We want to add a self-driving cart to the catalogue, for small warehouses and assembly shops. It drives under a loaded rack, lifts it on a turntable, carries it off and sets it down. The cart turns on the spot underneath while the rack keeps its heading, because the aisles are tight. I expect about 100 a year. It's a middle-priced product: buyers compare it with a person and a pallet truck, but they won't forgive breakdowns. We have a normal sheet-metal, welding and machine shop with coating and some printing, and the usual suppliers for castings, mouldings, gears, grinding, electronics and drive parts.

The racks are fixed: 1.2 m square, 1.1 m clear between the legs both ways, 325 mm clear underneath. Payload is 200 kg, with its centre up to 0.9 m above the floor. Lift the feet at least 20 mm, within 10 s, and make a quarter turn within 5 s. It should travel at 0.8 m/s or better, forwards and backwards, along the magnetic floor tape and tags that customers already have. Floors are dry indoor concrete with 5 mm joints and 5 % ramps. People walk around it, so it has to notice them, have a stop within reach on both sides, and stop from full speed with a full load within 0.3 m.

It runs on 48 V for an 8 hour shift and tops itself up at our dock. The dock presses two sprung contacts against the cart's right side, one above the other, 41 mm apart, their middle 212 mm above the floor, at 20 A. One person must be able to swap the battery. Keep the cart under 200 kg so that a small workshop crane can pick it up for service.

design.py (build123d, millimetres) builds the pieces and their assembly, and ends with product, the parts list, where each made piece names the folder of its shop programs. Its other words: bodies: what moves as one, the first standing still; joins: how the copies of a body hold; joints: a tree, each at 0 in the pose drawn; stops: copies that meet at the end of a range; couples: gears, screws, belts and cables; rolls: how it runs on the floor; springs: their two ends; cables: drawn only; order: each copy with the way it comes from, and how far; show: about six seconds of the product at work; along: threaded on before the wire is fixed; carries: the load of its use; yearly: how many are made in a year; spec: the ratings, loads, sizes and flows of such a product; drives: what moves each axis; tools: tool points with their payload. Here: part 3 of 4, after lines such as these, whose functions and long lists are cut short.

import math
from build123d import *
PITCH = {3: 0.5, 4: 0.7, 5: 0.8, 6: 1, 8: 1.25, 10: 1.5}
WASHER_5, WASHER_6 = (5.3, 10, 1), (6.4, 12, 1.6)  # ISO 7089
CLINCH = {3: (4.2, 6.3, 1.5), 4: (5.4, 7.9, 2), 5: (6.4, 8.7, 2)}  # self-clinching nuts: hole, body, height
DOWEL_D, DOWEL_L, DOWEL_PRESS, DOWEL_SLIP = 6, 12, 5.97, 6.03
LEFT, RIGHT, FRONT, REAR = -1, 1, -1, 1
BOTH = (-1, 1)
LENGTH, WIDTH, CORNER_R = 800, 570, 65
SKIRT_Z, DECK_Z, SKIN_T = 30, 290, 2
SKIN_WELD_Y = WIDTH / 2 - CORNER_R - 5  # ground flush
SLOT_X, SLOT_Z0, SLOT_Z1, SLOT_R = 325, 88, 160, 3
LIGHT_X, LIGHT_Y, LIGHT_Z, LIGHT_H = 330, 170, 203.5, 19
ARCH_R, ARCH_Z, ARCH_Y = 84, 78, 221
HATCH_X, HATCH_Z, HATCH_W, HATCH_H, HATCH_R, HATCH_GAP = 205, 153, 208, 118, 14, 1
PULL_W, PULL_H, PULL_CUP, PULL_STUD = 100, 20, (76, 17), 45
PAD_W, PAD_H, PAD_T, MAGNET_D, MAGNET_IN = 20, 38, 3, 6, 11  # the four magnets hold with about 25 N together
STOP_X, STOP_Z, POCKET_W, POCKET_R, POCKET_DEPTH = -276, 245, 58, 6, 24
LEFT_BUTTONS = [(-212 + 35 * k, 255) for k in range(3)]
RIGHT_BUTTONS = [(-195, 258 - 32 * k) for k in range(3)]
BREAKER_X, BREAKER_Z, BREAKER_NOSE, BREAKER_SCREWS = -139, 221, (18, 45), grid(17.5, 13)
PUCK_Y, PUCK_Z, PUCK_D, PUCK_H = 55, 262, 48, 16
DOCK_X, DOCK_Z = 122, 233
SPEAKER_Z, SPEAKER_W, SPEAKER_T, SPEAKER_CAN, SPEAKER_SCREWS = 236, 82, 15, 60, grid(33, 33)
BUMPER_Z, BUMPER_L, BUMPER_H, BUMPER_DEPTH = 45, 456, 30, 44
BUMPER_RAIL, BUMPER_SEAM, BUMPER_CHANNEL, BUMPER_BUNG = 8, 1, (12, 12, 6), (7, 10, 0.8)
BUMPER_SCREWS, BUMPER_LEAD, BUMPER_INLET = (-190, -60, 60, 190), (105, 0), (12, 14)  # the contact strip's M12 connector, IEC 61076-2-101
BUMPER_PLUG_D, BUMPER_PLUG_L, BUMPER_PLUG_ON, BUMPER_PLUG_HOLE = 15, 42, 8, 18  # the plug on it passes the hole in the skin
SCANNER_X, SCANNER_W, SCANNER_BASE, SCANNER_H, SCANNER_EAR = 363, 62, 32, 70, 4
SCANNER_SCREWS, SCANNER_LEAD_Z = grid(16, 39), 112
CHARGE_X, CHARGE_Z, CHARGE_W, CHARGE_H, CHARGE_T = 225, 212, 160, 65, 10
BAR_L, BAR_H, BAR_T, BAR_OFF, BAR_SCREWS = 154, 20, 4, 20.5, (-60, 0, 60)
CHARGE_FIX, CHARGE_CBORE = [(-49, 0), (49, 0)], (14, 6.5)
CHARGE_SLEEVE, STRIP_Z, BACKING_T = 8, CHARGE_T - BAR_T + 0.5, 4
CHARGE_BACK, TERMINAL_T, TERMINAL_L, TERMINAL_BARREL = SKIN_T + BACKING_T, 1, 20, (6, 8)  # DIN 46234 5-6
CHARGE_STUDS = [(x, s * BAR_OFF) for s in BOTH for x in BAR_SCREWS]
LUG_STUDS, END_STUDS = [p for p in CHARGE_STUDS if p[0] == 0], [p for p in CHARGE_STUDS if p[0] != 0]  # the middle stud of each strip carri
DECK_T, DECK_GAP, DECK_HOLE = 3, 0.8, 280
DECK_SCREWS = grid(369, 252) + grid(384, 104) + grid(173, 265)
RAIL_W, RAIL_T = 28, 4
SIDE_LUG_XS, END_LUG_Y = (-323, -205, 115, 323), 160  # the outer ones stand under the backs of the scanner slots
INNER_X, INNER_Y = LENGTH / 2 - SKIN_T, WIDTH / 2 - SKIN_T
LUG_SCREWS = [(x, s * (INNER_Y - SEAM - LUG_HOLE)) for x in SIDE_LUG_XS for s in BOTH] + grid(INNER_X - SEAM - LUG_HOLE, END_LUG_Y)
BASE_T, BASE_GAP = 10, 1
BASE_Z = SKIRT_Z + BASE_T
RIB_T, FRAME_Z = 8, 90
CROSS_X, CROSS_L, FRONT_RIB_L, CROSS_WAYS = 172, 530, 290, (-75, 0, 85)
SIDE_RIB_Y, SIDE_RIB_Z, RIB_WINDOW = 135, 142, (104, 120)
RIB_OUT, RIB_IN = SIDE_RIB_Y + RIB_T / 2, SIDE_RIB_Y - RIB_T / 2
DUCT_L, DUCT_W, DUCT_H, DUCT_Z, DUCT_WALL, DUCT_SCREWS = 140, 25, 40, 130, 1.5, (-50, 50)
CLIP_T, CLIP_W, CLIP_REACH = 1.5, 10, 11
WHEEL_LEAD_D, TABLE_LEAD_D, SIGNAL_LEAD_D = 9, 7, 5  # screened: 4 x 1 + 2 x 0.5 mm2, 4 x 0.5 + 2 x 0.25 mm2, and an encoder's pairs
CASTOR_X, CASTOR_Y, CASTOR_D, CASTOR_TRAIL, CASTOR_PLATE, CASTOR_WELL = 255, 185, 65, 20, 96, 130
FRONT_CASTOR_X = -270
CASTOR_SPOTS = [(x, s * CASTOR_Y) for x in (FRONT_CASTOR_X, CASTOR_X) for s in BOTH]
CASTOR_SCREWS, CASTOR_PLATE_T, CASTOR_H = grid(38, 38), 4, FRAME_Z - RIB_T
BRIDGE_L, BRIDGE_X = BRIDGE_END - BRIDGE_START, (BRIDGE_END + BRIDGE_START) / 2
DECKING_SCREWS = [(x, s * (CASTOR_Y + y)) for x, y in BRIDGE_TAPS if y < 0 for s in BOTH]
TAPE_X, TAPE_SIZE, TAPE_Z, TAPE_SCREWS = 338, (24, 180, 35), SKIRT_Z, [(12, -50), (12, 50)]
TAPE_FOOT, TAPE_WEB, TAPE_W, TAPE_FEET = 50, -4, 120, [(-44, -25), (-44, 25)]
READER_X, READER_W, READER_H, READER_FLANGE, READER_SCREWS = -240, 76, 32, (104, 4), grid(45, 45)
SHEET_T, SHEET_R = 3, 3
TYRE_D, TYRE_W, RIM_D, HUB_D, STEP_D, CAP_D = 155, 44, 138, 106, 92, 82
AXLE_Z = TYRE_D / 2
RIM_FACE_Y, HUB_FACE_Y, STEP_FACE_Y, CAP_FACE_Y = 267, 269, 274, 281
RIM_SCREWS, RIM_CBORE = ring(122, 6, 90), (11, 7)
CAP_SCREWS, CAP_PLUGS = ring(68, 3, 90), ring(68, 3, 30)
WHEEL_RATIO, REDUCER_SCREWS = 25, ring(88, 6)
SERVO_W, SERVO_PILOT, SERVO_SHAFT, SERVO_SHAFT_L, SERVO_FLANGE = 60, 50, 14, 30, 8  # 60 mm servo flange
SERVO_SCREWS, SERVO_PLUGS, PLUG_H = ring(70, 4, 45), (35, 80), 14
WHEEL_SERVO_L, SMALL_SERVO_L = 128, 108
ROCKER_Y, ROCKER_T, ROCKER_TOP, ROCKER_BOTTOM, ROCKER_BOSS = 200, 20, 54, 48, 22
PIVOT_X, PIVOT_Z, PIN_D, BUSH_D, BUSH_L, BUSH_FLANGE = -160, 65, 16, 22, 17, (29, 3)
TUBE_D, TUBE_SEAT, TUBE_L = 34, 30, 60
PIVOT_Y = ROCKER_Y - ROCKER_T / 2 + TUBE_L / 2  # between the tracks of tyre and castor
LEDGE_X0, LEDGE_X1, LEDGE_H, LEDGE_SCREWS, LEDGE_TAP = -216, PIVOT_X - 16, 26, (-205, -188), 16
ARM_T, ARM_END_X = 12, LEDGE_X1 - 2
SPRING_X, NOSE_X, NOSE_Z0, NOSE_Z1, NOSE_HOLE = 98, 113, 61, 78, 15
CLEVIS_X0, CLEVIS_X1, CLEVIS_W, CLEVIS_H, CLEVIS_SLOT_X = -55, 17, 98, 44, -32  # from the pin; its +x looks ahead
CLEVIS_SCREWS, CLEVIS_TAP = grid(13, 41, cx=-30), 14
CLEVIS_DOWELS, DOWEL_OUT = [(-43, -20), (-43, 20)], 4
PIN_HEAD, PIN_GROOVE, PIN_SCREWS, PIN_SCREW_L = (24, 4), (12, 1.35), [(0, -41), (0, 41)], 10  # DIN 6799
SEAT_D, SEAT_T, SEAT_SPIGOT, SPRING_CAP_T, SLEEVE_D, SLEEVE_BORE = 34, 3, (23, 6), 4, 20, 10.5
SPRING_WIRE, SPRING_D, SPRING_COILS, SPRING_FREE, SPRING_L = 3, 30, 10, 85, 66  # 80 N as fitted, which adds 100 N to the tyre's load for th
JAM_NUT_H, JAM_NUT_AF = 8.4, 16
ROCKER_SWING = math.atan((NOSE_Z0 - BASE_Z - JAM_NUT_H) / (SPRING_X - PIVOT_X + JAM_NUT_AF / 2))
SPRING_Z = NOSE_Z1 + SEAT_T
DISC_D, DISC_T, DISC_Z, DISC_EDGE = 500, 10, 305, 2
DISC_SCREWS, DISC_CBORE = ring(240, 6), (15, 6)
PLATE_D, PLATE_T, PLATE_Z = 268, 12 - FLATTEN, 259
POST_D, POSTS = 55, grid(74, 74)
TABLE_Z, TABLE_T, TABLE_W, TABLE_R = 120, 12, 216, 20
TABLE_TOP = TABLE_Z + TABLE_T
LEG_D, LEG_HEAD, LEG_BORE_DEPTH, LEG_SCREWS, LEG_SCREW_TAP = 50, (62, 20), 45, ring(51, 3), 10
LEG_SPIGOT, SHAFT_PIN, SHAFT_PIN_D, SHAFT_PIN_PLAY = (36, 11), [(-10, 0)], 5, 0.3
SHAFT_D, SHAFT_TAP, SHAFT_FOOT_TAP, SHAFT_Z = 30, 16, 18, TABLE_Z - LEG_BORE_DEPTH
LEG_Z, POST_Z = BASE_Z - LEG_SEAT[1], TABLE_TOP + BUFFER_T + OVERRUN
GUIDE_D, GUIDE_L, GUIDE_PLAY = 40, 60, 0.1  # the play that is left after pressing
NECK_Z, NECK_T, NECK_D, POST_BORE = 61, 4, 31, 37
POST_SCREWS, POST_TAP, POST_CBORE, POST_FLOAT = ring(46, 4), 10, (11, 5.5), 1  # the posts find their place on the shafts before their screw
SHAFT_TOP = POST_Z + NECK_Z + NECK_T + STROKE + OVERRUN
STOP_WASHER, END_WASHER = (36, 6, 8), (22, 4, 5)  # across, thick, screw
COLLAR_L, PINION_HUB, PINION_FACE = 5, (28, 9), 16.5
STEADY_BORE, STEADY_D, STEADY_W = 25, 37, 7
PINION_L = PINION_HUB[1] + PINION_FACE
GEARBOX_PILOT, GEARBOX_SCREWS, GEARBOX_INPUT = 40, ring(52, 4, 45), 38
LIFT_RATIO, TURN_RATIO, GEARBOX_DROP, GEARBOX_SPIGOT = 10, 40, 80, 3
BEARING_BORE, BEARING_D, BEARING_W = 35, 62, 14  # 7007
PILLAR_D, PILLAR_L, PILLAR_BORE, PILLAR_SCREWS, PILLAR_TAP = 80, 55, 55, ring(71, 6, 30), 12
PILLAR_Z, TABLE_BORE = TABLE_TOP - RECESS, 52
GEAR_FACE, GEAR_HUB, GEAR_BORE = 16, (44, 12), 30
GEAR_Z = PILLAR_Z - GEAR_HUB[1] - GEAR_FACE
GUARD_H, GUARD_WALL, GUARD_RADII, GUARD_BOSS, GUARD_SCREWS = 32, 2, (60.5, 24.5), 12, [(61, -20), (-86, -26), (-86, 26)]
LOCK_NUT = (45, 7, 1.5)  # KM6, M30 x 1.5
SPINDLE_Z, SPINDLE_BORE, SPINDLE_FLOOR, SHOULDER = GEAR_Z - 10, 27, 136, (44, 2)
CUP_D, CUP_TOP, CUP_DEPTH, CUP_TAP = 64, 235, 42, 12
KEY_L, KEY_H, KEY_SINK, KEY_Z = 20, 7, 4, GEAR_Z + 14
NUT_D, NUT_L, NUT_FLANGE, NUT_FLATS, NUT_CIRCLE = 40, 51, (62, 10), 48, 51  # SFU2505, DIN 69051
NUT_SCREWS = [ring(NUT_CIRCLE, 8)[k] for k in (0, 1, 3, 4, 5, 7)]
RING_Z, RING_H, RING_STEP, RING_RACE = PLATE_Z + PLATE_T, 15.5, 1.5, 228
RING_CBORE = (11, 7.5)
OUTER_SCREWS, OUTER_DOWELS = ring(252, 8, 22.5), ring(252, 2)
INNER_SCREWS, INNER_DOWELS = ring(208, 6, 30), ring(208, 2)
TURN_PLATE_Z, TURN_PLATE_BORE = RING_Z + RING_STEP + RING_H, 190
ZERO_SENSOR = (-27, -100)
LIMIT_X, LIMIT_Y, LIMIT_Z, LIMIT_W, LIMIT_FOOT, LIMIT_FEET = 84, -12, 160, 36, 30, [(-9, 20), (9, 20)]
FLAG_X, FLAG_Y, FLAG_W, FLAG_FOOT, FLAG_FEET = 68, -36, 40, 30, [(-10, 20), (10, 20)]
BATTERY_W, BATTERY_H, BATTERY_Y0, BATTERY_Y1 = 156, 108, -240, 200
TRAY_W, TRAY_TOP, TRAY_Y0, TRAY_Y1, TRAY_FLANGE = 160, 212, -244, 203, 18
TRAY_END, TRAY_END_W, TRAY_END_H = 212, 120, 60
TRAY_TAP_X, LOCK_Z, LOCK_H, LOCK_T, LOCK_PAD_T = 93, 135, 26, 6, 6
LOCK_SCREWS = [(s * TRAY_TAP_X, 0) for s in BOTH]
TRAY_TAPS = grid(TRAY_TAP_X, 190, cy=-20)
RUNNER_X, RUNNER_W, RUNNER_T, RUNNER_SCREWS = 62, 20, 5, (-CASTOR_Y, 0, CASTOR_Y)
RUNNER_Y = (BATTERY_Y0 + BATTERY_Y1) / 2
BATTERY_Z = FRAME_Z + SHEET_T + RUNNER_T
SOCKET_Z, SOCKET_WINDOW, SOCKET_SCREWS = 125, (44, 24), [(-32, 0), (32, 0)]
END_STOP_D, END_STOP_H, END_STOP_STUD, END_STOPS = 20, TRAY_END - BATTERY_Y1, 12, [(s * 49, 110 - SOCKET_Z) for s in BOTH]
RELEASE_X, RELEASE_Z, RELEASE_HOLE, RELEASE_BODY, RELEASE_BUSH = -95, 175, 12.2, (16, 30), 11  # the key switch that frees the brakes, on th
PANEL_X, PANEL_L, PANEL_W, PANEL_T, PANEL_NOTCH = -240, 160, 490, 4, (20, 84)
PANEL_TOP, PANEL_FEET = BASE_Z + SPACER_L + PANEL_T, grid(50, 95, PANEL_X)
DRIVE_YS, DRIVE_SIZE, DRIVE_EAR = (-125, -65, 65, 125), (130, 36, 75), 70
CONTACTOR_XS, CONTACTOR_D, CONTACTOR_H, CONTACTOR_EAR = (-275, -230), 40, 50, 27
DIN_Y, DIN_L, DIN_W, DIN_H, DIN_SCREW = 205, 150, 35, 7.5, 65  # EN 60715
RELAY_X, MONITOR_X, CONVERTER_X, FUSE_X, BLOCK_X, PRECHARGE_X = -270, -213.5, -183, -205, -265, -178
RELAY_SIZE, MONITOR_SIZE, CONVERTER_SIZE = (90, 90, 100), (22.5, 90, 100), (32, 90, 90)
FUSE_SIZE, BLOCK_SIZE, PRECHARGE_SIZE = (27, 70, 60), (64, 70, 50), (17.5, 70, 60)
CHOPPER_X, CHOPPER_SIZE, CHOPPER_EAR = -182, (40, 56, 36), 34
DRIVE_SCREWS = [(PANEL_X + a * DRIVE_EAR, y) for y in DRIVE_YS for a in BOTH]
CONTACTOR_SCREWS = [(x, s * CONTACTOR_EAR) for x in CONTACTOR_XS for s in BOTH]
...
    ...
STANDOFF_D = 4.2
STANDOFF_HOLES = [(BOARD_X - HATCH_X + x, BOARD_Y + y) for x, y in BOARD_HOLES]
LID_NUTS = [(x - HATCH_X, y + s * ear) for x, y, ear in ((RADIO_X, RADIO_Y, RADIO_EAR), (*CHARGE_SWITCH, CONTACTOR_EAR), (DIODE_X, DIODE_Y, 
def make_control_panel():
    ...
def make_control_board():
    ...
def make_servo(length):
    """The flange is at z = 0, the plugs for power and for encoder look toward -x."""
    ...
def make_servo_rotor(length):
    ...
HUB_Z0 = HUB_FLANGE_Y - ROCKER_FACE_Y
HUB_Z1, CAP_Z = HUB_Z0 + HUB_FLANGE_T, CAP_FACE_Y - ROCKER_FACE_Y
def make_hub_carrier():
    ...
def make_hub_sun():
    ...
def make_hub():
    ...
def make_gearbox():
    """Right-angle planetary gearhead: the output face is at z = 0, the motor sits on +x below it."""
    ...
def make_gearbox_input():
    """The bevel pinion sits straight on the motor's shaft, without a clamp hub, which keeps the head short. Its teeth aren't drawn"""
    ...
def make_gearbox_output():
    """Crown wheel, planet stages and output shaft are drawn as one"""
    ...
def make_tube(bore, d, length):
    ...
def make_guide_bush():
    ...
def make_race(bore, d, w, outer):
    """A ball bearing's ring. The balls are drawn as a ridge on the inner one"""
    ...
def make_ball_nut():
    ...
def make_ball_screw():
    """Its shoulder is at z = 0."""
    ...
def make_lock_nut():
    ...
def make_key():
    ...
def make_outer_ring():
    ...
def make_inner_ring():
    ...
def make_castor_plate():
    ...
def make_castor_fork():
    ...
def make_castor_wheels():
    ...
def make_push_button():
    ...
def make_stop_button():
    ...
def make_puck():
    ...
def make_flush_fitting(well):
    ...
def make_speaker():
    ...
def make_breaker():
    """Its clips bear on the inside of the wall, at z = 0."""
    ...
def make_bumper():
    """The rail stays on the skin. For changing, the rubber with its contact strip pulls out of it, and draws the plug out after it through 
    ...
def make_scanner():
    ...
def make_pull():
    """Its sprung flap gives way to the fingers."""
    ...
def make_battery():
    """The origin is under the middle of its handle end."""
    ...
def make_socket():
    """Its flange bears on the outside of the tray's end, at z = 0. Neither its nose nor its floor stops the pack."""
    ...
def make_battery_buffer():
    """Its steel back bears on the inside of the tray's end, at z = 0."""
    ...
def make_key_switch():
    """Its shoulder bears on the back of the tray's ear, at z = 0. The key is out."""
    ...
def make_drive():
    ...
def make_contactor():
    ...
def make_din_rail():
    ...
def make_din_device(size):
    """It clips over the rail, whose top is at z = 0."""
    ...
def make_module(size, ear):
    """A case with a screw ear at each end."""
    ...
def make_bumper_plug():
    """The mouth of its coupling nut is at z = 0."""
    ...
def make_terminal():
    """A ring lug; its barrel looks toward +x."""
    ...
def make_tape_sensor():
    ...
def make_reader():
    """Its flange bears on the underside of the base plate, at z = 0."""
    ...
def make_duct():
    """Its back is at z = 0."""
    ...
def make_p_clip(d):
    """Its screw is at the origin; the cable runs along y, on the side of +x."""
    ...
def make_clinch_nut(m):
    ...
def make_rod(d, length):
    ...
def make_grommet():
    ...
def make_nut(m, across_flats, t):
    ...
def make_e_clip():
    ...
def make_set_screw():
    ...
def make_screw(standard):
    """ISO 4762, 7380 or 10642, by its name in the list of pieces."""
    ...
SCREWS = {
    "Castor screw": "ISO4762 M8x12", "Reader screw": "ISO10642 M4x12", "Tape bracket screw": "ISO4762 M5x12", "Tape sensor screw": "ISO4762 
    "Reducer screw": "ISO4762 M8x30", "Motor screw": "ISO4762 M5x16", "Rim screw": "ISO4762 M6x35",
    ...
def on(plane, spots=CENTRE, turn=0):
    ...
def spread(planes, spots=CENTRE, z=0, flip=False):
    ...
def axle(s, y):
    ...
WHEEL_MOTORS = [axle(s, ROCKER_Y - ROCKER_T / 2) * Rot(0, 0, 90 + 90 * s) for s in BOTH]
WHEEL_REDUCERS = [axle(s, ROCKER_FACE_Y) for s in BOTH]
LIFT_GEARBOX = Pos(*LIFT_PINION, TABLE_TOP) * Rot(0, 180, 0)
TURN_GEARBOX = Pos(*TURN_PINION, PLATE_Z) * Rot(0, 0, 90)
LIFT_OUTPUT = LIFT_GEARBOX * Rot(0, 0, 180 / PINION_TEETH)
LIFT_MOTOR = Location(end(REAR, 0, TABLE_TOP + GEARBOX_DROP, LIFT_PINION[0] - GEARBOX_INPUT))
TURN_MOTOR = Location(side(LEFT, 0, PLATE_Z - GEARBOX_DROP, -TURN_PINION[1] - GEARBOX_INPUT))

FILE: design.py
CASTORS = [Pos(x, y, CASTOR_H) for x, y in CASTOR_SPOTS]
ENDS = [Rot(0, 0, 180), Pos()]
CORNERS = [Pos(e * (LENGTH / 2 - CORNER_R), s * (WIDTH / 2 - CORNER_R), LIGHT_Z) * Rot(0, 0, 90 - 90 * e) * Rot(90 - 90 * e * s, 0, 0) for e in BOTH for s in BOTH]
HATCH_STOPS = [Location(side(LEFT, HATCH_X, HATCH_Z, INNER_Y - PAD_T)) * Location((a * (HATCH_W / 2 - MAGNET_IN), b * (HATCH_H / 2 - MAGNET_IN), 0), turn)
               for a, b, turn in ((1, 1, 0), (-1, 1, 0), (-1, -1, 180), (1, -1, 180))]
BUTTONS = [side(LEFT, x, z) for x, z in LEFT_BUTTONS] + [side(RIGHT, x, z) for x, z in RIGHT_BUTTONS]
STOPS = [side(s, STOP_X, STOP_Z, WIDTH / 2 - POCKET_DEPTH) for s in BOTH]
PUCKS = [end(FRONT, s * PUCK_Y, PUCK_Z) for s in BOTH]

PORT, DOCK, SPEAKER = end(FRONT, 0, PUCK_Z), side(RIGHT, DOCK_X, DOCK_Z), end(REAR, 0, SPEAKER_Z)
BREAKER, CHARGER, HATCH = side(RIGHT, BREAKER_X, BREAKER_Z, INNER_Y), side(RIGHT, CHARGE_X, CHARGE_Z), side(LEFT, HATCH_X, HATCH_Z, INNER_Y)
BUMPERS = [end(e, 0, BUMPER_Z) for e in BOTH]
SOCKET, LOCK = side(RIGHT, HATCH_X, SOCKET_Z, TRAY_END + SHEET_T), side(LEFT, HATCH_X, LOCK_Z, -TRAY_Y0)
RELEASE = side(LEFT, HATCH_X + RELEASE_X, RELEASE_Z, -TRAY_Y0 - SHEET_T)
LIMIT_SENSORS = [side(RIGHT, LIMIT_X, TABLE_TOP + z, LIMIT_Y) for _, z in LIMIT_HOLES]
LIMIT_SENSOR_L, LIMIT_SENSOR_OUT, ZERO_SENSOR_L = 45, LIMIT_Y - FLAG_Y - SHEET_T - 2, 36
DUCTS = [side(s, 0, DUCT_Z, RIB_OUT) for s in BOTH]


def clip_place(s, outer, x, z, toward):
    """On the outer or inner face of the side rib s."""
    return Plane(origin=(x, s * (RIB_OUT if outer else RIB_IN), z), x_dir=(toward[0], 0, toward[1]), z_dir=(0, s if outer else -s, 0))


MOTOR_CLIPS, LOOP_CLIP = [clip_place(s, True, *WHEEL_CLIPS[0]) for s in BOTH], clip_place(RIGHT, False, *MAST_CLIPS[0])
ENCODER_CLIPS = [clip_place(s, False, *WHEEL_CLIPS[1]) for s in BOTH] + [clip_place(RIGHT, True, *MAST_CLIPS[1]), clip_place(LEFT, False, *MAST_CLIPS[0])]
TERMINALS = spread([CHARGER], LUG_STUDS, STRIP_Z - STRIP_SLEEVE_L, True)
STUD_SEATS = spread(TERMINALS, z=TERMINAL_T) + spread([CHARGER], END_STUDS, -CHARGE_BACK, True)
BUMPER_PLUGS = spread(BUMPERS, [BUMPER_LEAD], BUMPER_PLUG_ON - BUMPER_INLET[1])
LUGS = [Location((x, y, BASE_Z), (90 - math.copysign(90, y)) if x in SIDE_LUG_XS else -math.copysign(90, x)) for x, y in LUG_SCREWS]

if __name__ == "__main__":
    screw = {name: make_screw(standard) for name, standard in SCREWS.items()}
    rocker, clevis, pivot_pin, pivot_bush = make_rocker(), make_clevis(), make_pivot_pin(), make_pivot_bush()
    spring, spring_seat, spring_cap, rim, tyre = make_spring(), make_spring_seat(), make_spring_cap(), make_rim(), make_tyre()
    castor_arm, pivot_tube, set_screw, gearbox, gearbox_output = make_castor_arm(), make_pivot_tube(), make_set_screw(), make_gearbox(), make_gearbox_output()
    side_rib, bridge, tape_bracket = make_side_rib(), make_castor_bridge(), make_tape_bracket()
    castor_plate, castor_fork, castor_wheels = make_castor_plate(), make_castor_fork(), make_castor_wheels()
    wheel_motor, wheel_rotor = make_servo(WHEEL_SERVO_L), make_servo_rotor(WHEEL_SERVO_L)
    small_motor, small_rotor = make_servo(SMALL_SERVO_L), make_servo_rotor(SMALL_SERVO_L)
    hub_carrier, hub_sun, hub, gearbox_input = make_hub_carrier(), make_hub_sun(), make_hub(), make_gearbox_input()
    leg, shaft, post, buffer, pinion = make_lift_leg(), make_guide_shaft(), make_post(), make_buffer(), make_pinion()
    stop_washer, end_washer, e_clip, strip_sleeve = make_stop_washer(), make_end_washer(), make_e_clip(), make_strip_sleeve()
    duct, motor_clip, encoder_clip, clinch = make_duct(), make_p_clip(WHEEL_LEAD_D), make_p_clip(SIGNAL_LEAD_D), {m: make_clinch_nut(m) for m in CLINCH}
    guide_bush, shaft_pin, bumper_plug, terminal = make_guide_bush(), make_rod(SHAFT_PIN_D, DOWEL_L), make_bumper_plug(), make_terminal()
    strip_spacer, battery_buffer = make_strip_spacer(), make_battery_buffer()
    inner_race, outer_race = (make_race(BEARING_BORE, BEARING_D, BEARING_W, outer) for outer in (False, True))
    arch, lug, pocket, pocket_floor, hatch_stop = make_wheel_arch(), make_skin_lug(), make_stop_pocket(), make_pocket_floor(), make_hatch_stop()
    lens, light_strip, charge_strip, runner, spacer = make_lens(), make_light_strip(), make_charge_strip(), make_runner(), make_spacer()
    button, stop_button, puck, bumper, scanner = make_push_button(), make_stop_button(), make_puck(), make_bumper(), make_scanner()
    drive, contactor, din_rail, tape_sensor, grommet = make_drive(), make_contactor(), make_din_rail(), make_tape_sensor(), make_grommet()
    dowel, magnet, limit_sensor, standoff = make_rod(DOWEL_D, DOWEL_L), make_rod(MAGNET_D, PAD_T), make_rod(12, LIMIT_SENSOR_L), make_tube(3, STANDOFF_D, BOARD_STANDOFF)
    jam_nut, button_nut, nut_16, nut_12 = make_nut(10, JAM_NUT_AF, JAM_NUT_H), make_nut(22, 25, 3.5), make_nut(16, 24, 8), make_nut(12, 18, 6)
    nut_8, nut_6, nut_5, nut_3 = make_nut(8, 13, 4), make_nut(6, 10, 5.2), make_nut(5, 8, 4.7), make_nut(3, 5.5, 2.4)
    springs = [(SPRING_X, s * ROCKER_Y) for s in BOTH]
    bearings = [Pos(0, 0, z) for z in (PILLAR_Z, PILLAR_Z + PILLAR_L - BEARING_W)]
    small_motors, outputs = [LIFT_MOTOR, TURN_MOTOR], [LIFT_OUTPUT, TURN_GEARBOX]
    scanners = [e * Pos(SCANNER_X, 0, SLOT_Z0) for e in ENDS]
    tape_brackets = [e * Pos(TAPE_X, 0, BASE_Z) for e in ENDS]
    device_z = PANEL_TOP + DIN_H

    assembly = Compound(children=[
        Pos(0, 0, SKIRT_Z) * make_base_plate(),  # Base plate-1
        Location(end(REAR, 0, BASE_Z, CROSS_X)) * make_cross_rib(),  # Cross rib-1
        Location(end(REAR, 0, BASE_Z, -CROSS_X)) * make_front_rib(),  # Front rib-1
        *[Location(side(LEFT, 0, BASE_Z, -s * SIDE_RIB_Y)) * side_rib for s in BOTH],  # Side rib
        *[Pos(BRIDGE_X, s * CASTOR_Y, BASE_Z) * bridge for s in BOTH],  # Castor bridge
        *[c * castor_plate for c in CASTORS],  # Castor plate
        *[c * castor_fork for c in CASTORS],  # Castor fork
        *[c * Pos(CASTOR_TRAIL, 0, CASTOR_D / 2 - CASTOR_H) * Rot(90, 0, 0) * castor_wheels for c in CASTORS],  # Castor wheel
        *[p * screw["Castor screw"] for p in spread(CASTORS, CASTOR_SCREWS, -CASTOR_PLATE_T, True)],  # Castor screw
        *[p * tape_bracket for p in tape_brackets],  # Tape bracket
        *[p * screw["Tape bracket screw"] for p in spread(tape_brackets, TAPE_FEET, SHEET_T)],  # Tape bracket screw
        *[e * Pos(TAPE_X, 0, TAPE_Z) * tape_sensor for e in ENDS],  # Tape sensor
        *[p * screw["Tape sensor screw"] for p in spread(tape_brackets, TAPE_SCREWS, TAPE_Z - BASE_Z, True)],  # Tape sensor screw
        Pos(READER_X, 0, SKIRT_Z) * make_reader(),  # Tag reader-1
        *[p * FLIP * screw["Reader screw"] for p in on(level(SKIRT_Z - READER_FLANGE[1]), BASE_TAPS[4])],  # Reader screw
        *[p * duct for p in spread(DUCTS)],  # Cable duct
        *[p * motor_clip for p in spread(MOTOR_CLIPS)],  # Motor cable clip
        Location(LOOP_CLIP) * make_p_clip(TABLE_LEAD_D),  # Loop clip-1
        *[p * encoder_clip for p in spread(ENCODER_CLIPS)],  # Signal cable clip
        *[p * screw["Clip screw"] for p in spread(DUCTS, [(x, 0) for x in DUCT_SCREWS], DUCT_WALL) + spread([*MOTOR_CLIPS, LOOP_CLIP, *ENCODER_CLIPS], z=CLIP_T)],  # Clip screw

        *[Location(side(LEFT, 0, AXLE_Z, -s * ROCKER_Y)) * rocker for s in BOTH],  # Rocker
        *[Location(side(s, PIVOT_X, PIVOT_Z, PIVOT_Y - TUBE_L / 2)) * pivot_tube for s in BOTH],  # Pivot tube
        *[Location(side(-a, PIVOT_X, PIVOT_Z, -a * (s * PIVOT_Y + a * TUBE_L / 2))) * pivot_bush for s in BOTH for a in BOTH],  # Pivot bush
        *[Pos(PIVOT_X, s * PIVOT_Y, BASE_Z) * Rot(0, 0, 180) * clevis for s in BOTH],  # Clevis
        *[Location(side(s, PIVOT_X, PIVOT_Z, PIVOT_Y + CLEVIS_W / 2)) * FLIP * pivot_pin for s in BOTH],  # Pivot pin
        *[Location(side(s, PIVOT_X, PIVOT_Z, PIVOT_Y + CLEVIS_W / 2 - PIN_GROOVE_Z)) * FLIP * Rot(0, 0, 90) * e_clip for s in BOTH],  # Pin clip
        *[p * set_screw for p in on(level(PIVOT_Z + PIN_R + PIN_SCREW_L), at_clevises(PIN_SCREWS))],  # Pin screw
        *[Pos(FRONT_CASTOR_X, s * CASTOR_Y, CASTOR_H + ARM_T / 2) * Rot(90 - 90 * s, 0, 0) * castor_arm for s in BOTH],  # Castor arm
        *[Pos(x, s * ROCKER_Y, CASTOR_H + ARM_T) * screw["Arm screw"] for s in BOTH for x in LEDGE_SCREWS],  # Arm screw
        *[p * FLIP * screw["Clevis screw"] for p in on(level(SKIRT_Z), at_clevises(CLEVIS_SCREWS))],  # Clevis screw
        *[p * dowel for p in on(level(BASE_Z + DOWEL_OUT - DOWEL_L), at_clevises(CLEVIS_DOWELS))],  # Clevis dowel
        *[m * wheel_motor for m in WHEEL_MOTORS],  # Wheel motor
        *[m * wheel_rotor for m in WHEEL_MOTORS],  # Wheel rotor
        *[r * hub_carrier for r in WHEEL_REDUCERS],  # Hub carrier
        *[m * Pos(0, 0, ROCKER_T) * hub_sun for m in WHEEL_MOTORS],  # Hub sun
        *[r * hub for r in WHEEL_REDUCERS],  # Hub
        *[p * screw["Hub cap screw"] for p in spread(WHEEL_REDUCERS, CAP_SCREWS, CAP_Z - 5.5)],  # Hub cap screw
        *[p * screw["Reducer screw"] for p in spread(WHEEL_REDUCERS, REDUCER_SCREWS, -ROCKER_T, True)],  # Reducer screw
        *[p * screw["Motor screw"] for p in spread(WHEEL_MOTORS + small_motors, SERVO_SCREWS, -SERVO_FLANGE, True)],  # Motor screw
        *[axle(s, RIM_FACE_Y - TYRE_W) * rim for s in BOTH],  # Rim
        *[axle(s, RIM_FACE_Y - TYRE_W) * tyre for s in BOTH],  # Tyre
        *[p * screw["Rim screw"] for p in spread([axle(s, RIM_FACE_Y) for s in BOTH], RIM_SCREWS, -RIM_CBORE[1])],  # Rim screw
        *[p * jam_nut for p in on(level(BASE_Z), springs)],  # Jam nut
        *[p * spring_seat for p in on(level(NOSE_Z1), springs)],  # Spring seat
        *[p * spring for p in on(level(SPRING_Z), springs)],  # Spring
        *[p * FLIP * spring_cap for p in on(level(SPRING_Z + SPRING_L + SPRING_CAP_T), springs)],  # Spring cap
        *[p * screw["Spring bolt"] for p in on(level(SPRING_Z + SPRING_L + SPRING_CAP_T), springs)],  # Spring bolt

        *[p * leg for p in on(level(LEG_Z), POSTS)],  # Lift leg
        *[p * FLIP * screw["Leg bolt"] for p in on(level(SKIRT_Z), POSTS)],  # Leg bolt
        *[p * shaft for p in on(level(SHAFT_Z), POSTS)],  # Guide shaft
        *[p * shaft_pin for p in on(level(SHAFT_Z - DOWEL_L / 2), at_posts(SHAFT_PIN))],  # Shaft dowel
        Pos(0, 0, TABLE_Z) * make_lift_base(),  # Lift base-1
        *[p * FLIP * screw["Lift screw"] for p in on(level(TABLE_Z), PILLAR_SCREWS + LIFT_GEARBOX_SCREWS)],  # Lift screw
        *[p * screw["Lift screw"] for p in on(level(TABLE_TOP), at_posts(LEG_SCREWS)) + on(level(RING_Z), TURN_GEARBOX_SCREWS)],  # Lift screw
        Pos(0, 0, PILLAR_Z) * make_pillar(),  # Pillar-1
        *[p * outer_race for p in bearings],  # Spindle bearing outer
        *[p * inner_race for p in bearings],  # Spindle bearing inner
        Pos(0, 0, PILLAR_Z + BEARING_W) * make_bearing_spacer(),  # Bearing spacer-1
        Pos(0, 0, SPINDLE_Z) * make_spindle(),  # Spindle-1
        Location(end(REAR, 0, KEY_Z, GEAR_BORE / 2 - KEY_SINK)) * make_key(),  # Gear key-1
        Pos(0, 0, GEAR_Z) * make_lift_gear(),  # Lift gear-1
        Pos(0, 0, GEAR_Z - LOCK_NUT[1]) * make_lock_nut(),  # Lock nut-1
        Pos(0, 0, TABLE_Z - GUARD_H) * make_gear_guard(),  # Gear guard-1
        *[p * FLIP * screw["Guard screw"] for p in on(level(TABLE_Z - GUARD_H), GUARD_SCREWS)],  # Guard screw
        Pos(0, 0, CUP_TOP) * make_ball_nut(),  # Ball nut-1
        Pos(0, 0, PLATE_Z) * make_ball_screw(),  # Ball screw-1
        *[p * screw["Ball nut screw"] for p in on(level(CUP_TOP + NUT_FLANGE[1]), NUT_SCREWS)],  # Ball nut screw
        LIFT_GEARBOX * gearbox,  # Lift gearbox-1
        LIFT_MOTOR * Pos(0, 0, 5) * gearbox_input,  # Lift gearbox input-1
        LIFT_OUTPUT * gearbox_output,  # Lift gearbox output-1
        TURN_GEARBOX * gearbox,  # Turn gearbox-1
        TURN_MOTOR * Pos(0, 0, 5) * gearbox_input,  # Turn gearbox input-1
        TURN_GEARBOX * gearbox_output,  # Turn gearbox output-1
        *[m * small_motor for m in small_motors],  # Table motor
        *[m * small_rotor for m in small_motors],  # Table rotor
        *[p * pinion for p in spread(outputs, z=COLLAR_L)],  # Pinion
        TURN_GEARBOX * Pos(0, 0, COLLAR_L) * make_race(STEADY_BORE, STEADY_D, STEADY_W, False),  # Pinion bearing inner-1
        TURN_GEARBOX * Pos(0, 0, COLLAR_L) * make_race(STEADY_BORE, STEADY_D, STEADY_W, True),  # Pinion bearing outer-1
        *[p * end_washer for p in spread(outputs, z=COLLAR_L + PINION_L)],  # End washer
        *[p * screw["Pinion screw"] for p in spread(outputs, z=COLLAR_L + PINION_L + END_WASHER[1])],  # Pinion screw
        *[p * buffer for p in on(level(TABLE_TOP), POSTS)],  # Buffer
        *[p * post for p in on(level(POST_Z), POSTS)],  # Post
        *[p * guide_bush for p in on(level(POST_Z + NECK_Z - GUIDE_L), POSTS)],  # Guide bush
        *[p * stop_washer for p in on(level(SHAFT_TOP), POSTS) + on(level(RING_Z))],  # Stop washer
        *[p * screw["Washer screw"] for p in on(level(SHAFT_TOP + STOP_WASHER[1]), POSTS) + on(level(RING_Z + STOP_WASHER[1]))],  # Washer screw
        Pos(0, 0, PLATE_Z) * make_lift_plate(),  # Lift plate-1
        *[p * screw["Post screw"] for p in on(level(RING_Z - POST_CBORE[1]), at_posts(POST_SCREWS))],  # Post screw
        Pos(0, 0, RING_Z) * make_outer_ring(),  # Slewing outer ring-1
        Pos(0, 0, RING_Z) * make_inner_ring(),  # Slewing inner ring-1
        *[p * screw["Ring screw"] for p in on(level(RING_Z + RING_H - RING_CBORE[1]), OUTER_SCREWS)],  # Ring screw
        *[p * dowel for p in on(level(RING_Z - DOWEL_L / 2), OUTER_DOWELS) + on(level(TURN_PLATE_Z - DOWEL_L / 2), INNER_DOWELS)],  # Ring dowel
        Pos(0, 0, TURN_PLATE_Z) * make_turn_plate(),  # Turn plate-1
        *[p * screw["Turn plate screw"] for p in on(level(DISC_Z - DISC_T), INNER_SCREWS)],  # Turn plate screw
        Pos(0, 0, DISC_Z - DISC_T) * make_disc(),  # Disc-1
        *[p * screw["Disc screw"] for p in on(level(DISC_Z - DISC_CBORE[1]), DISC_SCREWS)],  # Disc screw
        Pos(*ZERO_SENSOR, RING_Z + 0.5 - ZERO_SENSOR_L) * make_rod(8, ZERO_SENSOR_L),  # Zero sensor-1
        Pos(*ZERO_SENSOR, PLATE_Z) * FLIP * nut_8,  # Zero sensor nut-1
        Pos(LIMIT_X, LIMIT_Y, TABLE_TOP) * make_limit_bracket(),  # Limit bracket-1
        Pos(FLAG_X, FLAG_Y, PLATE_Z) * Rot(0, 180, 0) * make_limit_flag(),  # Limit flag-1
        *[p * screw["Limit screw"] for p in on(level(TABLE_TOP + SHEET_T), LIMIT_TAPS) + spread([level(PLATE_Z - SHEET_T)], FLAG_TAPS, flip=True)],  # Limit screw
        *[p * limit_sensor for p in spread(LIMIT_SENSORS, z=-LIMIT_SENSOR_OUT)],  # Limit sensor
        *[p * nut_12 for p in spread(LIMIT_SENSORS, z=SHEET_T) + spread(LIMIT_SENSORS, flip=True)],  # Sensor nut

        Pos(HATCH_X, 0, FRAME_Z) * make_battery_tray(),  # Battery tray-1
        *[p * screw["Tray screw"] for p in on(level(FRAME_Z + SHEET_T), DECKING_SCREWS)],  # Tray screw
        *[Pos(HATCH_X + s * RUNNER_X, RUNNER_Y, FRAME_Z + SHEET_T) * runner for s in BOTH],  # Runner
        *[p * screw["Runner screw"] for p in on(Pos(HATCH_X, 0, BATTERY_Z), RUNNER_TAPS)],  # Runner screw
        Pos(HATCH_X, BATTERY_Y0, BATTERY_Z) * make_battery(),  # Battery-1
        Location(SOCKET) * make_socket(),  # Battery socket-1
        *[p * battery_buffer for p in spread([SOCKET], END_STOPS, -SHEET_T)],  # Battery buffer
        *[p * nut_6 for p in spread([SOCKET], END_STOPS)],  # Buffer nut
        Location(RELEASE) * make_key_switch(),  # Brake key switch-1
        Location(RELEASE) * Pos(0, 0, SHEET_T) * nut_12,  # Key switch nut-1
        Location(LOCK) * make_lock_bar(),  # Lock bar-1
        Location(LOCK) * FLIP * make_lock_pad(),  # Lock pad-1
        *[p * screw["Lock screw"] for p in spread([LOCK], LOCK_SCREWS, LOCK_T)],  # Lock screw
        *[p * clinch[5] for p in spread([LOCK], LOCK_SCREWS, -SHEET_T, True)],  # Tray nut
        *[p * screw["Socket screw"] for p in spread([SOCKET], SOCKET_SCREWS, 3)],  # Socket screw
        Pos(HATCH_X, 0, TRAY_TOP) * make_control_panel(),  # Control panel-1
        *[p * FLIP * clinch[4] for p in on(Pos(HATCH_X, 0, TRAY_TOP), LID_NUTS)],  # Lid nut
        *[p * screw["Lid screw"] for p in on(Pos(HATCH_X, 0, LID_TOP), TRAY_TAPS)],  # Lid screw
        *[p * standoff for p in on(Pos(HATCH_X, 0, TRAY_TOP), STANDOFF_HOLES)],  # Standoff
        Pos(BOARD_X, BOARD_Y, BOARD_Z) * make_control_board(),  # Control board-1
        *[p * screw["Board screw"] for p in on(Pos(BOARD_X, BOARD_Y, BOARD_Z + BOARD_SIZE[2]), BOARD_HOLES)],  # Board screw
        Pos(RADIO_X, RADIO_Y, LID_TOP) * make_module(RADIO_SIZE, RADIO_EAR),  # Wireless client-1
        Pos(DIODE_X, DIODE_Y, LID_TOP) * make_module(DIODE_SIZE, DIODE_EAR),  # Charge diode-1
        *[p * spacer for p in on(level(BASE_Z), PANEL_FEET)],  # Spacer
        Pos(PANEL_X, 0, PANEL_TOP - PANEL_T) * make_power_panel(),  # Power panel-1
        *[p * screw["Panel screw"] for p in on(level(PANEL_TOP), PANEL_FEET)],  # Panel screw
        *[Pos(PANEL_X, y, PANEL_TOP) * drive for y in DRIVE_YS],  # Servo drive
        *[p * contactor for p in on(level(PANEL_TOP), [(x, 0) for x in CONTACTOR_XS]) + on(level(LID_TOP), [CHARGE_SWITCH])],  # Contactor
        *[Pos(PANEL_X, s * DIN_Y, PANEL_TOP) * din_rail for s in BOTH],  # DIN rail

        Pos(RELAY_X, -DIN_Y, device_z) * make_din_device(RELAY_SIZE),  # Safety relay-1
        Pos(MONITOR_X, -DIN_Y, device_z) * make_din_device(MONITOR_SIZE),  # Speed monitor-1
        Pos(CONVERTER_X, -DIN_Y, device_z) * make_din_device(CONVERTER_SIZE),  # Converter-1
        Pos(FUSE_X, DIN_Y, device_z) * make_din_device(FUSE_SIZE),  # Fuse holder-1
        Pos(BLOCK_X, DIN_Y, device_z) * make_din_device(BLOCK_SIZE),  # Distribution block-1
        Pos(PRECHARGE_X, DIN_Y, device_z) * make_din_device(PRECHARGE_SIZE),  # Precharge resistor-1
        Pos(CHOPPER_X, 0, PANEL_TOP) * make_module(CHOPPER_SIZE, CHOPPER_EAR),  # Brake chopper-1
        *[p * screw["Device screw"] for p in on(level(PANEL_TOP + 3), DRIVE_SCREWS + CONTACTOR_SCREWS + CHOPPER_SCREWS) + on(level(PANEL_TOP + 1), DIN_SCREWS)],  # Device screw
        *[p * screw["Device screw"] for p in on(Pos(HATCH_X, 0, LID_TOP + 3), LID_NUTS)],  # Device screw

        Pos(0, 0, 0) * make_left_skin(),  # Left skin-1
        Pos(0, 0, 0) * make_right_skin(),  # Right skin-1
        ENDS[0] * make_front_liner(),  # Front liner-1
        ENDS[1] * make_rear_liner(),  # Rear liner-1
        *[Location(side(s, 0, ARCH_Z, ARCH_Y)) * arch for s in BOTH],  # Wheel arch
        Pos(0, 0, DECK_Z - DECK_T - RAIL_T) * make_deck_rail(),  # Deck rail-1
        *[p * lug for p in LUGS],  # Skin lug
        *[p * pocket for p in spread(STOPS)],  # Stop pocket
        *[p * pocket_floor for p in spread(STOPS, z=-SKIN_T)],  # Pocket floor
        *[p * hatch_stop for p in HATCH_STOPS],  # Hatch stop
        *[p * magnet for p in HATCH_STOPS],  # Magnet
        *[p * FLIP * screw["Skin screw"] for p in on(level(SKIRT_Z), LUG_SCREWS)],  # Skin screw
        *[p * lens for p in CORNERS],  # Lens
        *[p * light_strip for p in CORNERS],  # Light strip
        *[p * scanner for p in scanners],  # Scanner
        *[p * screw["Scanner screw"] for p in spread(scanners, SCANNER_SCREWS, SCANNER_EAR)],  # Scanner screw
        *[p * clinch[3] for p in spread(scanners, SCANNER_SCREWS, -SKIN_T, True)],  # Scanner nut
        *[Location(end(e, 0, SCANNER_LEAD_Z, SLOT_X)) * grommet for e in BOTH],  # Grommet
        *[p * bumper for p in spread(BUMPERS)],  # Bumper
        *[p * bumper_plug for p in BUMPER_PLUGS],  # Bumper plug
        Location(SPEAKER) * make_speaker(),  # Speaker-1
        *[p * screw["Fitting screw"] for p in spread(BUMPERS, [(y, 0) for y in BUMPER_SCREWS], -SKIN_T, True) + spread([SPEAKER], SPEAKER_SCREWS, -SKIN_T, True)],  # Fitting screw
        *[p * stop_button for p in spread(STOPS)],  # Stop button
        *[p * button for p in spread(BUTTONS[0::3])],  # Start button
        *[p * button for p in spread(BUTTONS[1::3])],  # Pause button
        *[p * button for p in spread(BUTTONS[2::3])],  # Reset button
        *[p * button_nut for p in spread(BUTTONS + STOPS, z=-SKIN_T, flip=True)],  # Button nut
        *[p * puck for p in spread(PUCKS)],  # Antenna
        *[p * nut_12 for p in spread(PUCKS, z=-SKIN_T, flip=True)],  # Antenna nut
        Location(PORT) * make_flush_fitting(8),  # Service socket-1
        Location(DOCK) * make_flush_fitting(2),  # Docking sensor-1
        *[p * nut_16 for p in spread([PORT, DOCK], z=-SKIN_T, flip=True)],  # Socket nut
        Location(BREAKER) * make_breaker(),  # Breaker-1
        *[p * screw["Breaker screw"] for p in spread([BREAKER], BREAKER_SCREWS, SKIN_T)],  # Breaker screw
        Location(CHARGER) * make_charge_plate(),  # Charge plate-1
        *[p * charge_strip for p in spread([CHARGER], [(0, s * BAR_OFF) for s in BOTH], STRIP_Z)],  # Charge strip
        *[p * screw["Strip screw"] for p in spread([CHARGER], CHARGE_STUDS, STRIP_Z + BAR_T)],  # Strip screw
        Location(CHARGER) * Pos(0, 0, -CHARGE_BACK) * make_charge_backing(),  # Charge backing-1
        *[p * strip_sleeve for p in spread([CHARGER], LUG_STUDS, STRIP_Z - STRIP_SLEEVE_L)],  # Strip sleeve
        *[p * strip_spacer for p in spread([CHARGER], END_STUDS, -CHARGE_BACK)],  # Strip spacer
        *[p * terminal for p in TERMINALS],  # Charge lug
        *[p * make_tube(*WASHER_5) for p in STUD_SEATS],  # Strip washer
        *[p * nut_5 for p in spread(STUD_SEATS, z=WASHER_5[2])],  # Strip nut
        *[p * make_tube(*WASHER_6) for p in spread([CHARGER], CHARGE_FIX, CHARGE_T - CHARGE_CBORE[1]) + spread([CHARGER], CHARGE_FIX, -CHARGE_BACK, True)],  # Charge plate washer
        *[p * screw["Charge plate screw"] for p in spread([CHARGER], CHARGE_FIX, CHARGE_T - CHARGE_CBORE[1] + WASHER_6[2])],  # Charge plate screw
        *[p * nut_6 for p in spread([CHARGER], CHARGE_FIX, -CHARGE_BACK - WASHER_6[2], True)],  # Charge plate nut
        Location(HATCH) * make_hatch(),  # Hatch-1
        Location(HATCH) * Pos(0, 0, SKIN_T) * make_pull(),  # Hatch pull-1
        *[p * nut_3 for p in spread([HATCH], [(s * PULL_STUD, 0) for s in BOTH], flip=True)],  # Pull nut
        Pos(0, 0, DECK_Z - DECK_T) * make_deck(),  # Deck-1
        *[p * screw["Deck screw"] for p in on(level(DECK_Z), DECK_SCREWS)],  # Deck screw
    ])


# ---------------------------------------------------------------- the product
def copies(name, first, last=None):
    """Copies 1 to first, or first to last."""
    return [f"{name}-{k}" for k in (range(first, last + 1) if last else range(1, first + 1))]


def share(name, count, k):
    """The k-th set of count copies."""
    return copies(name, count * (k - 1) + 1, count * k)


def made(name, material, finish, **more):
    return {name: {"folder": name.lower().replace(" ", "_"), "material": material, "finish": finish, **more}}


def bought(name, what, finish=None, grams=None, threads=None, **more):
    given = {"finish": finish, "grams": grams, "threads": threads}
    return {name: {"bought": what, **{k: v for k, v in given.items() if v}, **more}}


def tapped(m, spots, z0, z1, pitch=None, male=False):
    return [{"male": male, "d": m, "pitch": pitch or PITCH[m], "from": [x, y, z0], "to": [x, y, z1]} for x, y in spots]


def put(names, way=None, travel=None, **more):
    step = {"put": [names] if isinstance(names, str) else names, **more}
    return {**step, "from": list(way), "travel": travel} if way else step


S235, DC01, GALVANISED, C45, FREE_CUTTING = "mild steel S235", "steel DC01", "galvanised steel DX51D", "steel C45", "free-cutting steel 11SMnPb30"
ORANGE, FRAME_GREY, BLACK, ZINC, BRIGHT, DARK = "#f4701e paint", "#26282b paint", "black plastic", "zinc steel", "chrome", "blackened steel"
WHEEL_SERVO = "servo motor 60 flange, 48 V 400 W 10 A, 1.27 N m at 3000 rpm, with 17-bit encoder with a safety-rated sine and cosine track, and 24 V spring-applied brake for holding and emergency stops"
SMALL_SERVO = "servo motor 60 flange, 48 V 200 W 5 A, 0.64 N m at 3000 rpm, with 17-bit battery-backed multi-turn absolute encoder and 24 V holding brake"
HUB_REDUCER = "planetary hub reducer 25:1, 80 N m, with sealed output bearings"
LIFT_REDUCER, TURN_REDUCER = (f"right-angle planetary gearbox 60 frame, {ratio}:1, direct-mount, with its bevel pinion on the motor's shaft, sealed, keyed output" for ratio in (LIFT_RATIO, TURN_RATIO))
BALL_SCREW = "ball screw SFU2505 with flange nut, end machined and keyed"
SLEWING = "sealed crossed-roller slewing ring 268, 90 internal teeth, module 2, drilled to order"
CASTOR = "twin-wheel swivel castor 65, polyurethane, 82 high, 200 kg"
BEARING, BREAKER_UNIT = "angular-contact ball bearing 7007 2RS, 35 x 62 x 14, matched back to back with light preload", "DC miniature circuit breaker, main switch 60 V 40 A, with panel clips"
STEADY_BEARING = "deep-groove ball bearing 6805 2RS, 25 x 37 x 7"
BUTTON_THREAD = tapped(22, CENTRE, 0, -20, 1, True)
GEARBOX_THREADS = tapped(5, GEARBOX_SCREWS, 0, -11) + [
    {"male": False, "d": 5, "pitch": PITCH[5], "from": [GEARBOX_INPUT, y, z - GEARBOX_DROP], "to": [GEARBOX_INPUT - 11, y, z - GEARBOX_DROP]} for y, z in SERVO_SCREWS]
SCREW_FINISH = dict.fromkeys(("Deck screw", "Disc screw", "Rim screw", "Hub cap screw", "Charge plate screw"), DARK) | dict.fromkeys(("Strip screw", "Breaker screw", "Scanner screw"), ZINC)

PIECES = {
    **made("Base plate", S235, FRAME_GREY, threads=tapped(10, BASE_TAPS[10], BASE_T, 0)), **made("Cross rib", S235, FRAME_GREY), **made("Front rib", S235, FRAME_GREY),
    **made("Side rib", S235, FRAME_GREY), **made("Castor bridge", S235, FRAME_GREY),
    **made("Left skin", DC01, ORANGE), **made("Right skin", DC01, ORANGE), **made("Front liner", DC01, ORANGE), **made("Rear liner", DC01, ORANGE),
    **made("Wheel arch", DC01, ORANGE), **made("Deck rail", S235, ORANGE), **made("Skin lug", S235, ORANGE), **made("Stop pocket", S235, ORANGE),
    **made("Pocket floor", DC01, ORANGE), **made("Hatch stop", S235, ORANGE), **made("Hatch", DC01, ORANGE), **made("Deck", DC01, "#33373b paint"),
    **made("Lens", "acrylic", "#d5dcff plastic"), **made("Charge plate", "acetal (POM)", "#1fc26e plastic"), **made("Charge strip", "copper", "copper"),
    **made("Tape bracket", "stainless steel 304", "stainless steel"), **made("Rocker", S235, DARK), **made("Clevis", S235, DARK), **made("Pivot pin", "alloy steel 42CrMo4", DARK),
    **made("Pivot tube", C45, DARK), **made("Castor arm", S235, DARK), **made("Bearing spacer", C45, DARK), **made("Charge backing", "acetal (POM)", "white plastic"),
    **made("Spring", "spring steel", DARK), **made("Spring seat", FREE_CUTTING, ZINC), **made("Spring cap", FREE_CUTTING, ZINC),
    **made("Rim", S235, "nickel"),
    **made("Tyre", "TPU", "#56644f rubber"),
    **made("Lift leg", S235, DARK), **made("Guide shaft", "hardened shaft steel", BRIGHT), **made("Lift base", S235, DARK), **made("Pillar", C45, DARK),
    **made("Spindle", "alloy steel 42CrMo4", DARK), **made("Lift gear", "case-hardening steel 16MnCr5", DARK), **made("Pinion", "case-hardening steel 16MnCr5", DARK),
    **made("End washer", FREE_CUTTING, ZINC), **made("Stop washer", FREE_CUTTING, ZINC), **made("Post", C45, BRIGHT), **made("Buffer", "rubber NBR", "black rubber"),
    **made("Lift plate", S235, "nickel", threads=tapped(8, [ZERO_SENSOR], PLATE_T, 0, 1)), **made("Turn plate", S235, "nickel"), **made("Disc", "aluminium 6061-T6", "#bccbd1 paint"),
    **made("Limit bracket", GALVANISED, ZINC), **made("Limit flag", GALVANISED, ZINC), **made("Battery tray", GALVANISED, ZINC), **made("Runner", "acetal (POM)", "white plastic"),
    **made("Lock bar", S235, ZINC), **made("Lock pad", "foam", "black rubber"), **made("Power panel", S235, ZINC), **made("Control panel", GALVANISED, ZINC),
    **made("Spacer", FREE_CUTTING, ZINC), **made("Gear guard", "PETG", BLACK), **made("Strip sleeve", "brass C360", "brass"), **made("Control board", "FR4", "green"),
    **made("Strip spacer", "brass C360", "brass"),

    **bought("Castor plate", CASTOR, ZINC, 350, material="steel"), **bought("Castor fork", CASTOR, ZINC, 400, material="steel"), **bought("Castor wheel", CASTOR, "#3a3a3a plastic", 350, material="polyurethane"),
    **bought("Wheel motor", WHEEL_SERVO, "black paint", 1500), **bought("Wheel rotor", WHEEL_SERVO, "steel", 400),
    **bought("Table motor", SMALL_SERVO, "black paint", 1100), **bought("Table rotor", SMALL_SERVO, "steel", 300),
    **bought("Hub carrier", HUB_REDUCER, "steel", 1500, tapped(8, REDUCER_SCREWS, 0, HUB_Z0 - 1)), **bought("Hub sun", HUB_REDUCER, "steel", 250),
    **bought("Hub", HUB_REDUCER, "#a9b8bd paint", 2300, tapped(6, RIM_SCREWS, HUB_Z1, HUB_Z0) + tapped(5, CAP_SCREWS, CAP_Z - 5.5, CAP_Z - 18)),
    **bought("Lift gearbox", LIFT_REDUCER, "aluminium", 1200, GEARBOX_THREADS), **bought("Lift gearbox input", LIFT_REDUCER, "steel", 70),
    **bought("Lift gearbox output", LIFT_REDUCER, "steel", 200, tapped(5, CENTRE, SERVO_SHAFT_L, SERVO_SHAFT_L - 14)),
    **bought("Turn gearbox", TURN_REDUCER, "aluminium", 1450, GEARBOX_THREADS), **bought("Turn gearbox input", TURN_REDUCER, "steel", 70),
    **bought("Turn gearbox output", TURN_REDUCER, "steel", 230, tapped(5, CENTRE, SERVO_SHAFT_L, SERVO_SHAFT_L - 14)),
    **bought("Ball nut", BALL_SCREW, "steel", 370), **bought("Ball screw", BALL_SCREW, "steel", 440, tapped(8, CENTRE, PLATE_T - 0.5, PLATE_T - 18.5)),
    **bought("Spindle bearing outer", BEARING, "steel", 85), **bought("Spindle bearing inner", BEARING, "steel", 65),
    **bought("Slewing outer ring", SLEWING, "steel", 1650), **bought("Slewing inner ring", SLEWING, "steel", 1700, tapped(6, INNER_SCREWS, RING_STEP + RING_H, RING_STEP + RING_H - 11)),
    **bought("Guide bush", "self-lubricating bronze guide bush with graphite plugs, 30 x 40 x 60, outside r6, bore C8", "bronze", 255, material="bronze"),
    **bought("Pivot bush", "self-lubricating flanged bronze bush with graphite plugs, 16 x 22 x 20, flange 29 x 3, outside r6, bore E7", "bronze", 35, material="bronze"),
    **bought("Pinion bearing inner", STEADY_BEARING, "steel", 10), **bought("Pinion bearing outer", STEADY_BEARING, "steel", 12),
    **bought("Shaft dowel", "ISO2338 5x12"), **bought("Pin screw", "ISO4026 M6x10"),
    **bought("Scanner nut", "CLINCH M3"), **bought("Lid nut", "CLINCH M4"), **bought("Tray nut", "CLINCH M5"), **bought("Strip washer", "ISO7089 M5"),
    **bought("Cable duct", f"slotted wiring duct {DUCT_W} x {DUCT_H}, {DUCT_L} long", "grey plastic", 35, material="PVC"),
    **bought("Motor cable clip", f"nylon P-clip {WHEEL_LEAD_D} for M4", BLACK, 1, material="PA6"), **bought("Loop clip", f"nylon P-clip {TABLE_LEAD_D} for M4", BLACK, 1, material="PA6"),
    **bought("Signal cable clip", f"nylon P-clip {SIGNAL_LEAD_D} for M4", BLACK, 1, material="PA6"), **bought("Charge lug", "ring cable lug DIN 46234 5-6", "tin", 2, material="copper"),
    **bought("Lock nut", "self-locking shaft nut KM6, M30 x 1.5", "steel", 45, tapped(GEAR_BORE, CENTRE, 0, LOCK_NUT[1], LOCK_NUT[2])),
    **bought("Gear key", "parallel key DIN 6885 A 8 x 7 x 20", "steel", 8, material="steel C45"),
    **bought("Pin clip", "DIN6799 12"), **bought("Clevis dowel", "ISO2338 6x12"), **bought("Ring dowel", "ISO2338 6x12"), **bought("Magnet", f"MAGNET {MAGNET_D}x{PAD_T}"), **bought("Standoff", "STANDOFF M3x10"),
    **bought("Jam nut", "ISO4032 M10"), **bought("Sensor nut", "ISO4035 M12x1"), **bought("Antenna nut", "ISO4035 M12x1"), **bought("Socket nut", "ISO4035 M16x1"), **bought("Zero sensor nut", "ISO4035 M8x1"),
    **bought("Strip nut", "ISO4032 M5"), **bought("Charge plate nut", "ISO4032 M6"), **bought("Charge plate washer", "ISO7089 M6", DARK), **bought("Pull nut", "ISO4032 M3"),
    **bought("Button nut", "panel nut M22 x 1", ZINC, 4, tapped(22, CENTRE, 0, 3.5, 1)),
    **{name: entry for screw_name, standard in SCREWS.items() for name, entry in bought(screw_name, standard, SCREW_FINISH.get(screw_name)).items()},

    **bought("Battery", "LiFePO4 battery pack 48 V 24 Ah, 60 A, with BMS, thermistors, internal fuse and blind-mate plug", "#22324a paint", 11500),
    **bought("Battery socket", "keyed blind-mate battery socket 75 A, with a floating, self-aligning insert and a pilot loop that breaks first", BLACK, 60),
    **bought("Battery buffer", f"rubber buffer {END_STOP_D} x {END_STOP_H}, 70 Shore A, 270 N/mm, with steel back and stud M6 x {END_STOP_STUD}", "black rubber", 12, tapped(6, CENTRE, 0, END_STOP_STUD, male=True)),
    **bought("Brake key switch", "key switch M12 x 1, 24 V, two make contacts, key trapped while on", "nickel", 30, tapped(12, CENTRE, 0, RELEASE_BUSH, 1, True)),
    **bought("Buffer nut", "ISO4032 M6"), **bought("Key switch nut", "ISO4035 M12x1"),
    **bought("Servo drive", "low-voltage servo drive 48 V 15 A, 45 A peak, CANopen, with two-channel STO, and 24 V inputs of their own for logic and brake", "#2f3a44 paint", 420),
    **bought("Contactor", "sealed DC contactor 50 A, 24 V coil, with mirror contact", BLACK, 180),
    **bought("DIN rail", "top-hat rail EN 60715 35 x 7.5, 150 long", ZINC, 50, material="steel"),
    **bought("Safety relay", "configurable two-channel safety relay 24 V, 28 high-active inputs, 16 safe high-side outputs of 2 A with delays, for DIN rail", "#e8c21a plastic", 500),
    **bought("Speed monitor", "safe speed, direction and standstill monitor for two sine and cosine encoders, with splitter plugs, on the safety relay's side bus, for DIN rail", "#e8c21a plastic", 130),
    **bought("Converter", "DC-DC converter 48 V to 24 V 5 A 120 W, for DIN rail", "grey plastic", 290),
    **bought("Precharge resistor", "precharge resistor 22 ohm, 25 W, 100 J a pulse, with thermal fuse, for DIN rail", "grey plastic", 70),
    **bought("Brake chopper", "brake chopper 60 V with built-in resistor 4.7 ohm, 25 W mean, 500 J a pulse", "aluminium", 180),
    **bought("Charge diode", "ideal-diode module 100 V 40 A", BLACK, 45),
    **bought("Bumper plug", "keyed cable plug M12 with coupling nut, four poles", BLACK, 15, tapped(BUMPER_INLET[0], CENTRE, 0, -BUMPER_PLUG_ON, 1)),
    **bought("Fuse holder", "fuse holder with 50 A DC fuse and twin terminals, for DIN rail", "white plastic", 130),
    **bought("Distribution block", "three-pole distribution block 80 A with fused outlets, for DIN rail", "grey plastic", 180),
    **bought("Wireless client", "industrial Wi-Fi client 24 V 4 W with Ethernet switch and serial port", "#3b4450 paint", 250),
    **bought("Tape sensor", "magnetic tape sensor, 16 points, 24 V 1 W, RS-485", BLACK, 220), **bought("Tag reader", "RFID floor tag reader 24 V 2 W, RS-485, for flush mounting in steel", BLACK, 230),
    **bought("Limit sensor", "inductive proximity sensor M12 x 1, 24 V, range 4", "nickel", 30, tapped(12, CENTRE, 0, LIMIT_SENSOR_L, 1, True)),
    **bought("Zero sensor", "inductive proximity sensor M8 x 1, 24 V, range 2", "nickel", 15, tapped(8, CENTRE, 0, ZERO_SENSOR_L, 1, True)),
    **bought("Scanner", "laser obstacle scanner 270 degrees, 24 V 3 W, with two stop outputs and eight field sets on three complementary pairs of inputs", "#141517 plastic", 180), **bought("Grommet", "rubber grommet 12 x 6", "black rubber", 1, material="rubber"),
    **bought("Bumper", f"safety edge 30 x 44, 456 long, with end caps, aluminium rail and an M12 connector at its back, in an {BUMPER_PLUG_HOLE} mm hole of the rail", "#24272c rubber", 480,
             tapped(4, [(y, 0) for y in BUMPER_SCREWS], 0, BUMPER_RAIL) + tapped(BUMPER_INLET[0], [BUMPER_LEAD], -SKIN_T, -BUMPER_INLET[1], 1, True)),
    **bought("Light strip", "flexible LED strip 24 V 2 W, blue, in a clear silicone sleeve", "#8fa8ff plastic", 6),
    **bought("Speaker", "panel voice alarm with speaker 24 V 5 W", "#6b7682 plastic", 170, tapped(4, SPEAKER_SCREWS, 0, 8)),
    **bought("Stop button", "emergency stop button 22 mm, 40 mm head, two break contacts", "#e0312b plastic", 60, BUTTON_THREAD),
    **bought("Start button", "lit push button 22 mm, 24 V, green", "#a9e3c6 plastic", 35, BUTTON_THREAD),
    **bought("Pause button", "lit push button 22 mm, 24 V, red", "#e89a9c plastic", 35, BUTTON_THREAD),
    **bought("Reset button", "lit push button 22 mm, 24 V, yellow", "#f2cf6b plastic", 35, BUTTON_THREAD),
    **bought("Antenna", "puck antenna 2.4 and 5 GHz, M12 stud", "#2a2e35 plastic", 40, tapped(12, CENTRE, 0, -14, 1, True)),
    **bought("Service socket", "keyed flush panel socket M16, four poles", BLACK, 15, tapped(16, CENTRE, 0, -26, 1, True)),
    **bought("Docking sensor", "infrared docking sensor M16, 24 V", BLACK, 20, tapped(16, CENTRE, 0, -26, 1, True)),
    **bought("Breaker", BREAKER_UNIT, "white plastic", 120, tapped(3, BREAKER_SCREWS, 0, -5)),
    **bought("Hatch pull", "flush pull 100 x 20 with a sprung flap and two M3 studs", "#b9b8a6 paint", 30, tapped(3, [(s * PULL_STUD, 0) for s in BOTH], 0, -7, male=True), material="stainless steel"),
}

UP, DOWN, AHEAD, ASTERN, PORT_SIDE, STARBOARD = (0, 0, 1), (0, 0, -1), (-1, 0, 0), (1, 0, 0), (0, -1, 0), (0, 1, 0)
SIDES = (("left", 1, LEFT), ("right", 2, RIGHT))
SWING = round(math.degrees(ROCKER_SWING), 2)
BODIES, JOINTS, JOINS, COUPLES, STOP_LIST, SPRINGS, ORDER = {"chassis": ["Base plate-1"]}, [], [], [], [], [], []

# The frame and the skin are MIG-welded, the stop pockets TIG-welded.
# The lugs are tacked while they are screwed to their own base plate, which then comes off again; the order leaves this trial fit out
CROSS_RIBS = ["Front rib-1", "Cross rib-1"]
JOINS += [[piece, "Base plate-1", "weld"] for piece in CROSS_RIBS + copies("Side rib", 2) + copies("Castor bridge", 2)]
JOINS += [[rib, cross, "weld"] for rib in copies("Side rib", 2) for cross in CROSS_RIBS] + [[bridge, "Cross rib-1", "weld"] for bridge in copies("Castor bridge", 2)]
HALVES = ["Left skin-1", "Right skin-1"]
JOINS += [[*HALVES, "weld"]] + [[piece, half, "weld"] for piece in ("Front liner-1", "Rear liner-1", "Deck rail-1") for half in HALVES]
JOINS += [[f"Skin lug-{k}", HALVES[y > SKIN_WELD_Y], "weld"] for k, (_, y) in enumerate(LUG_SCREWS, 1)]
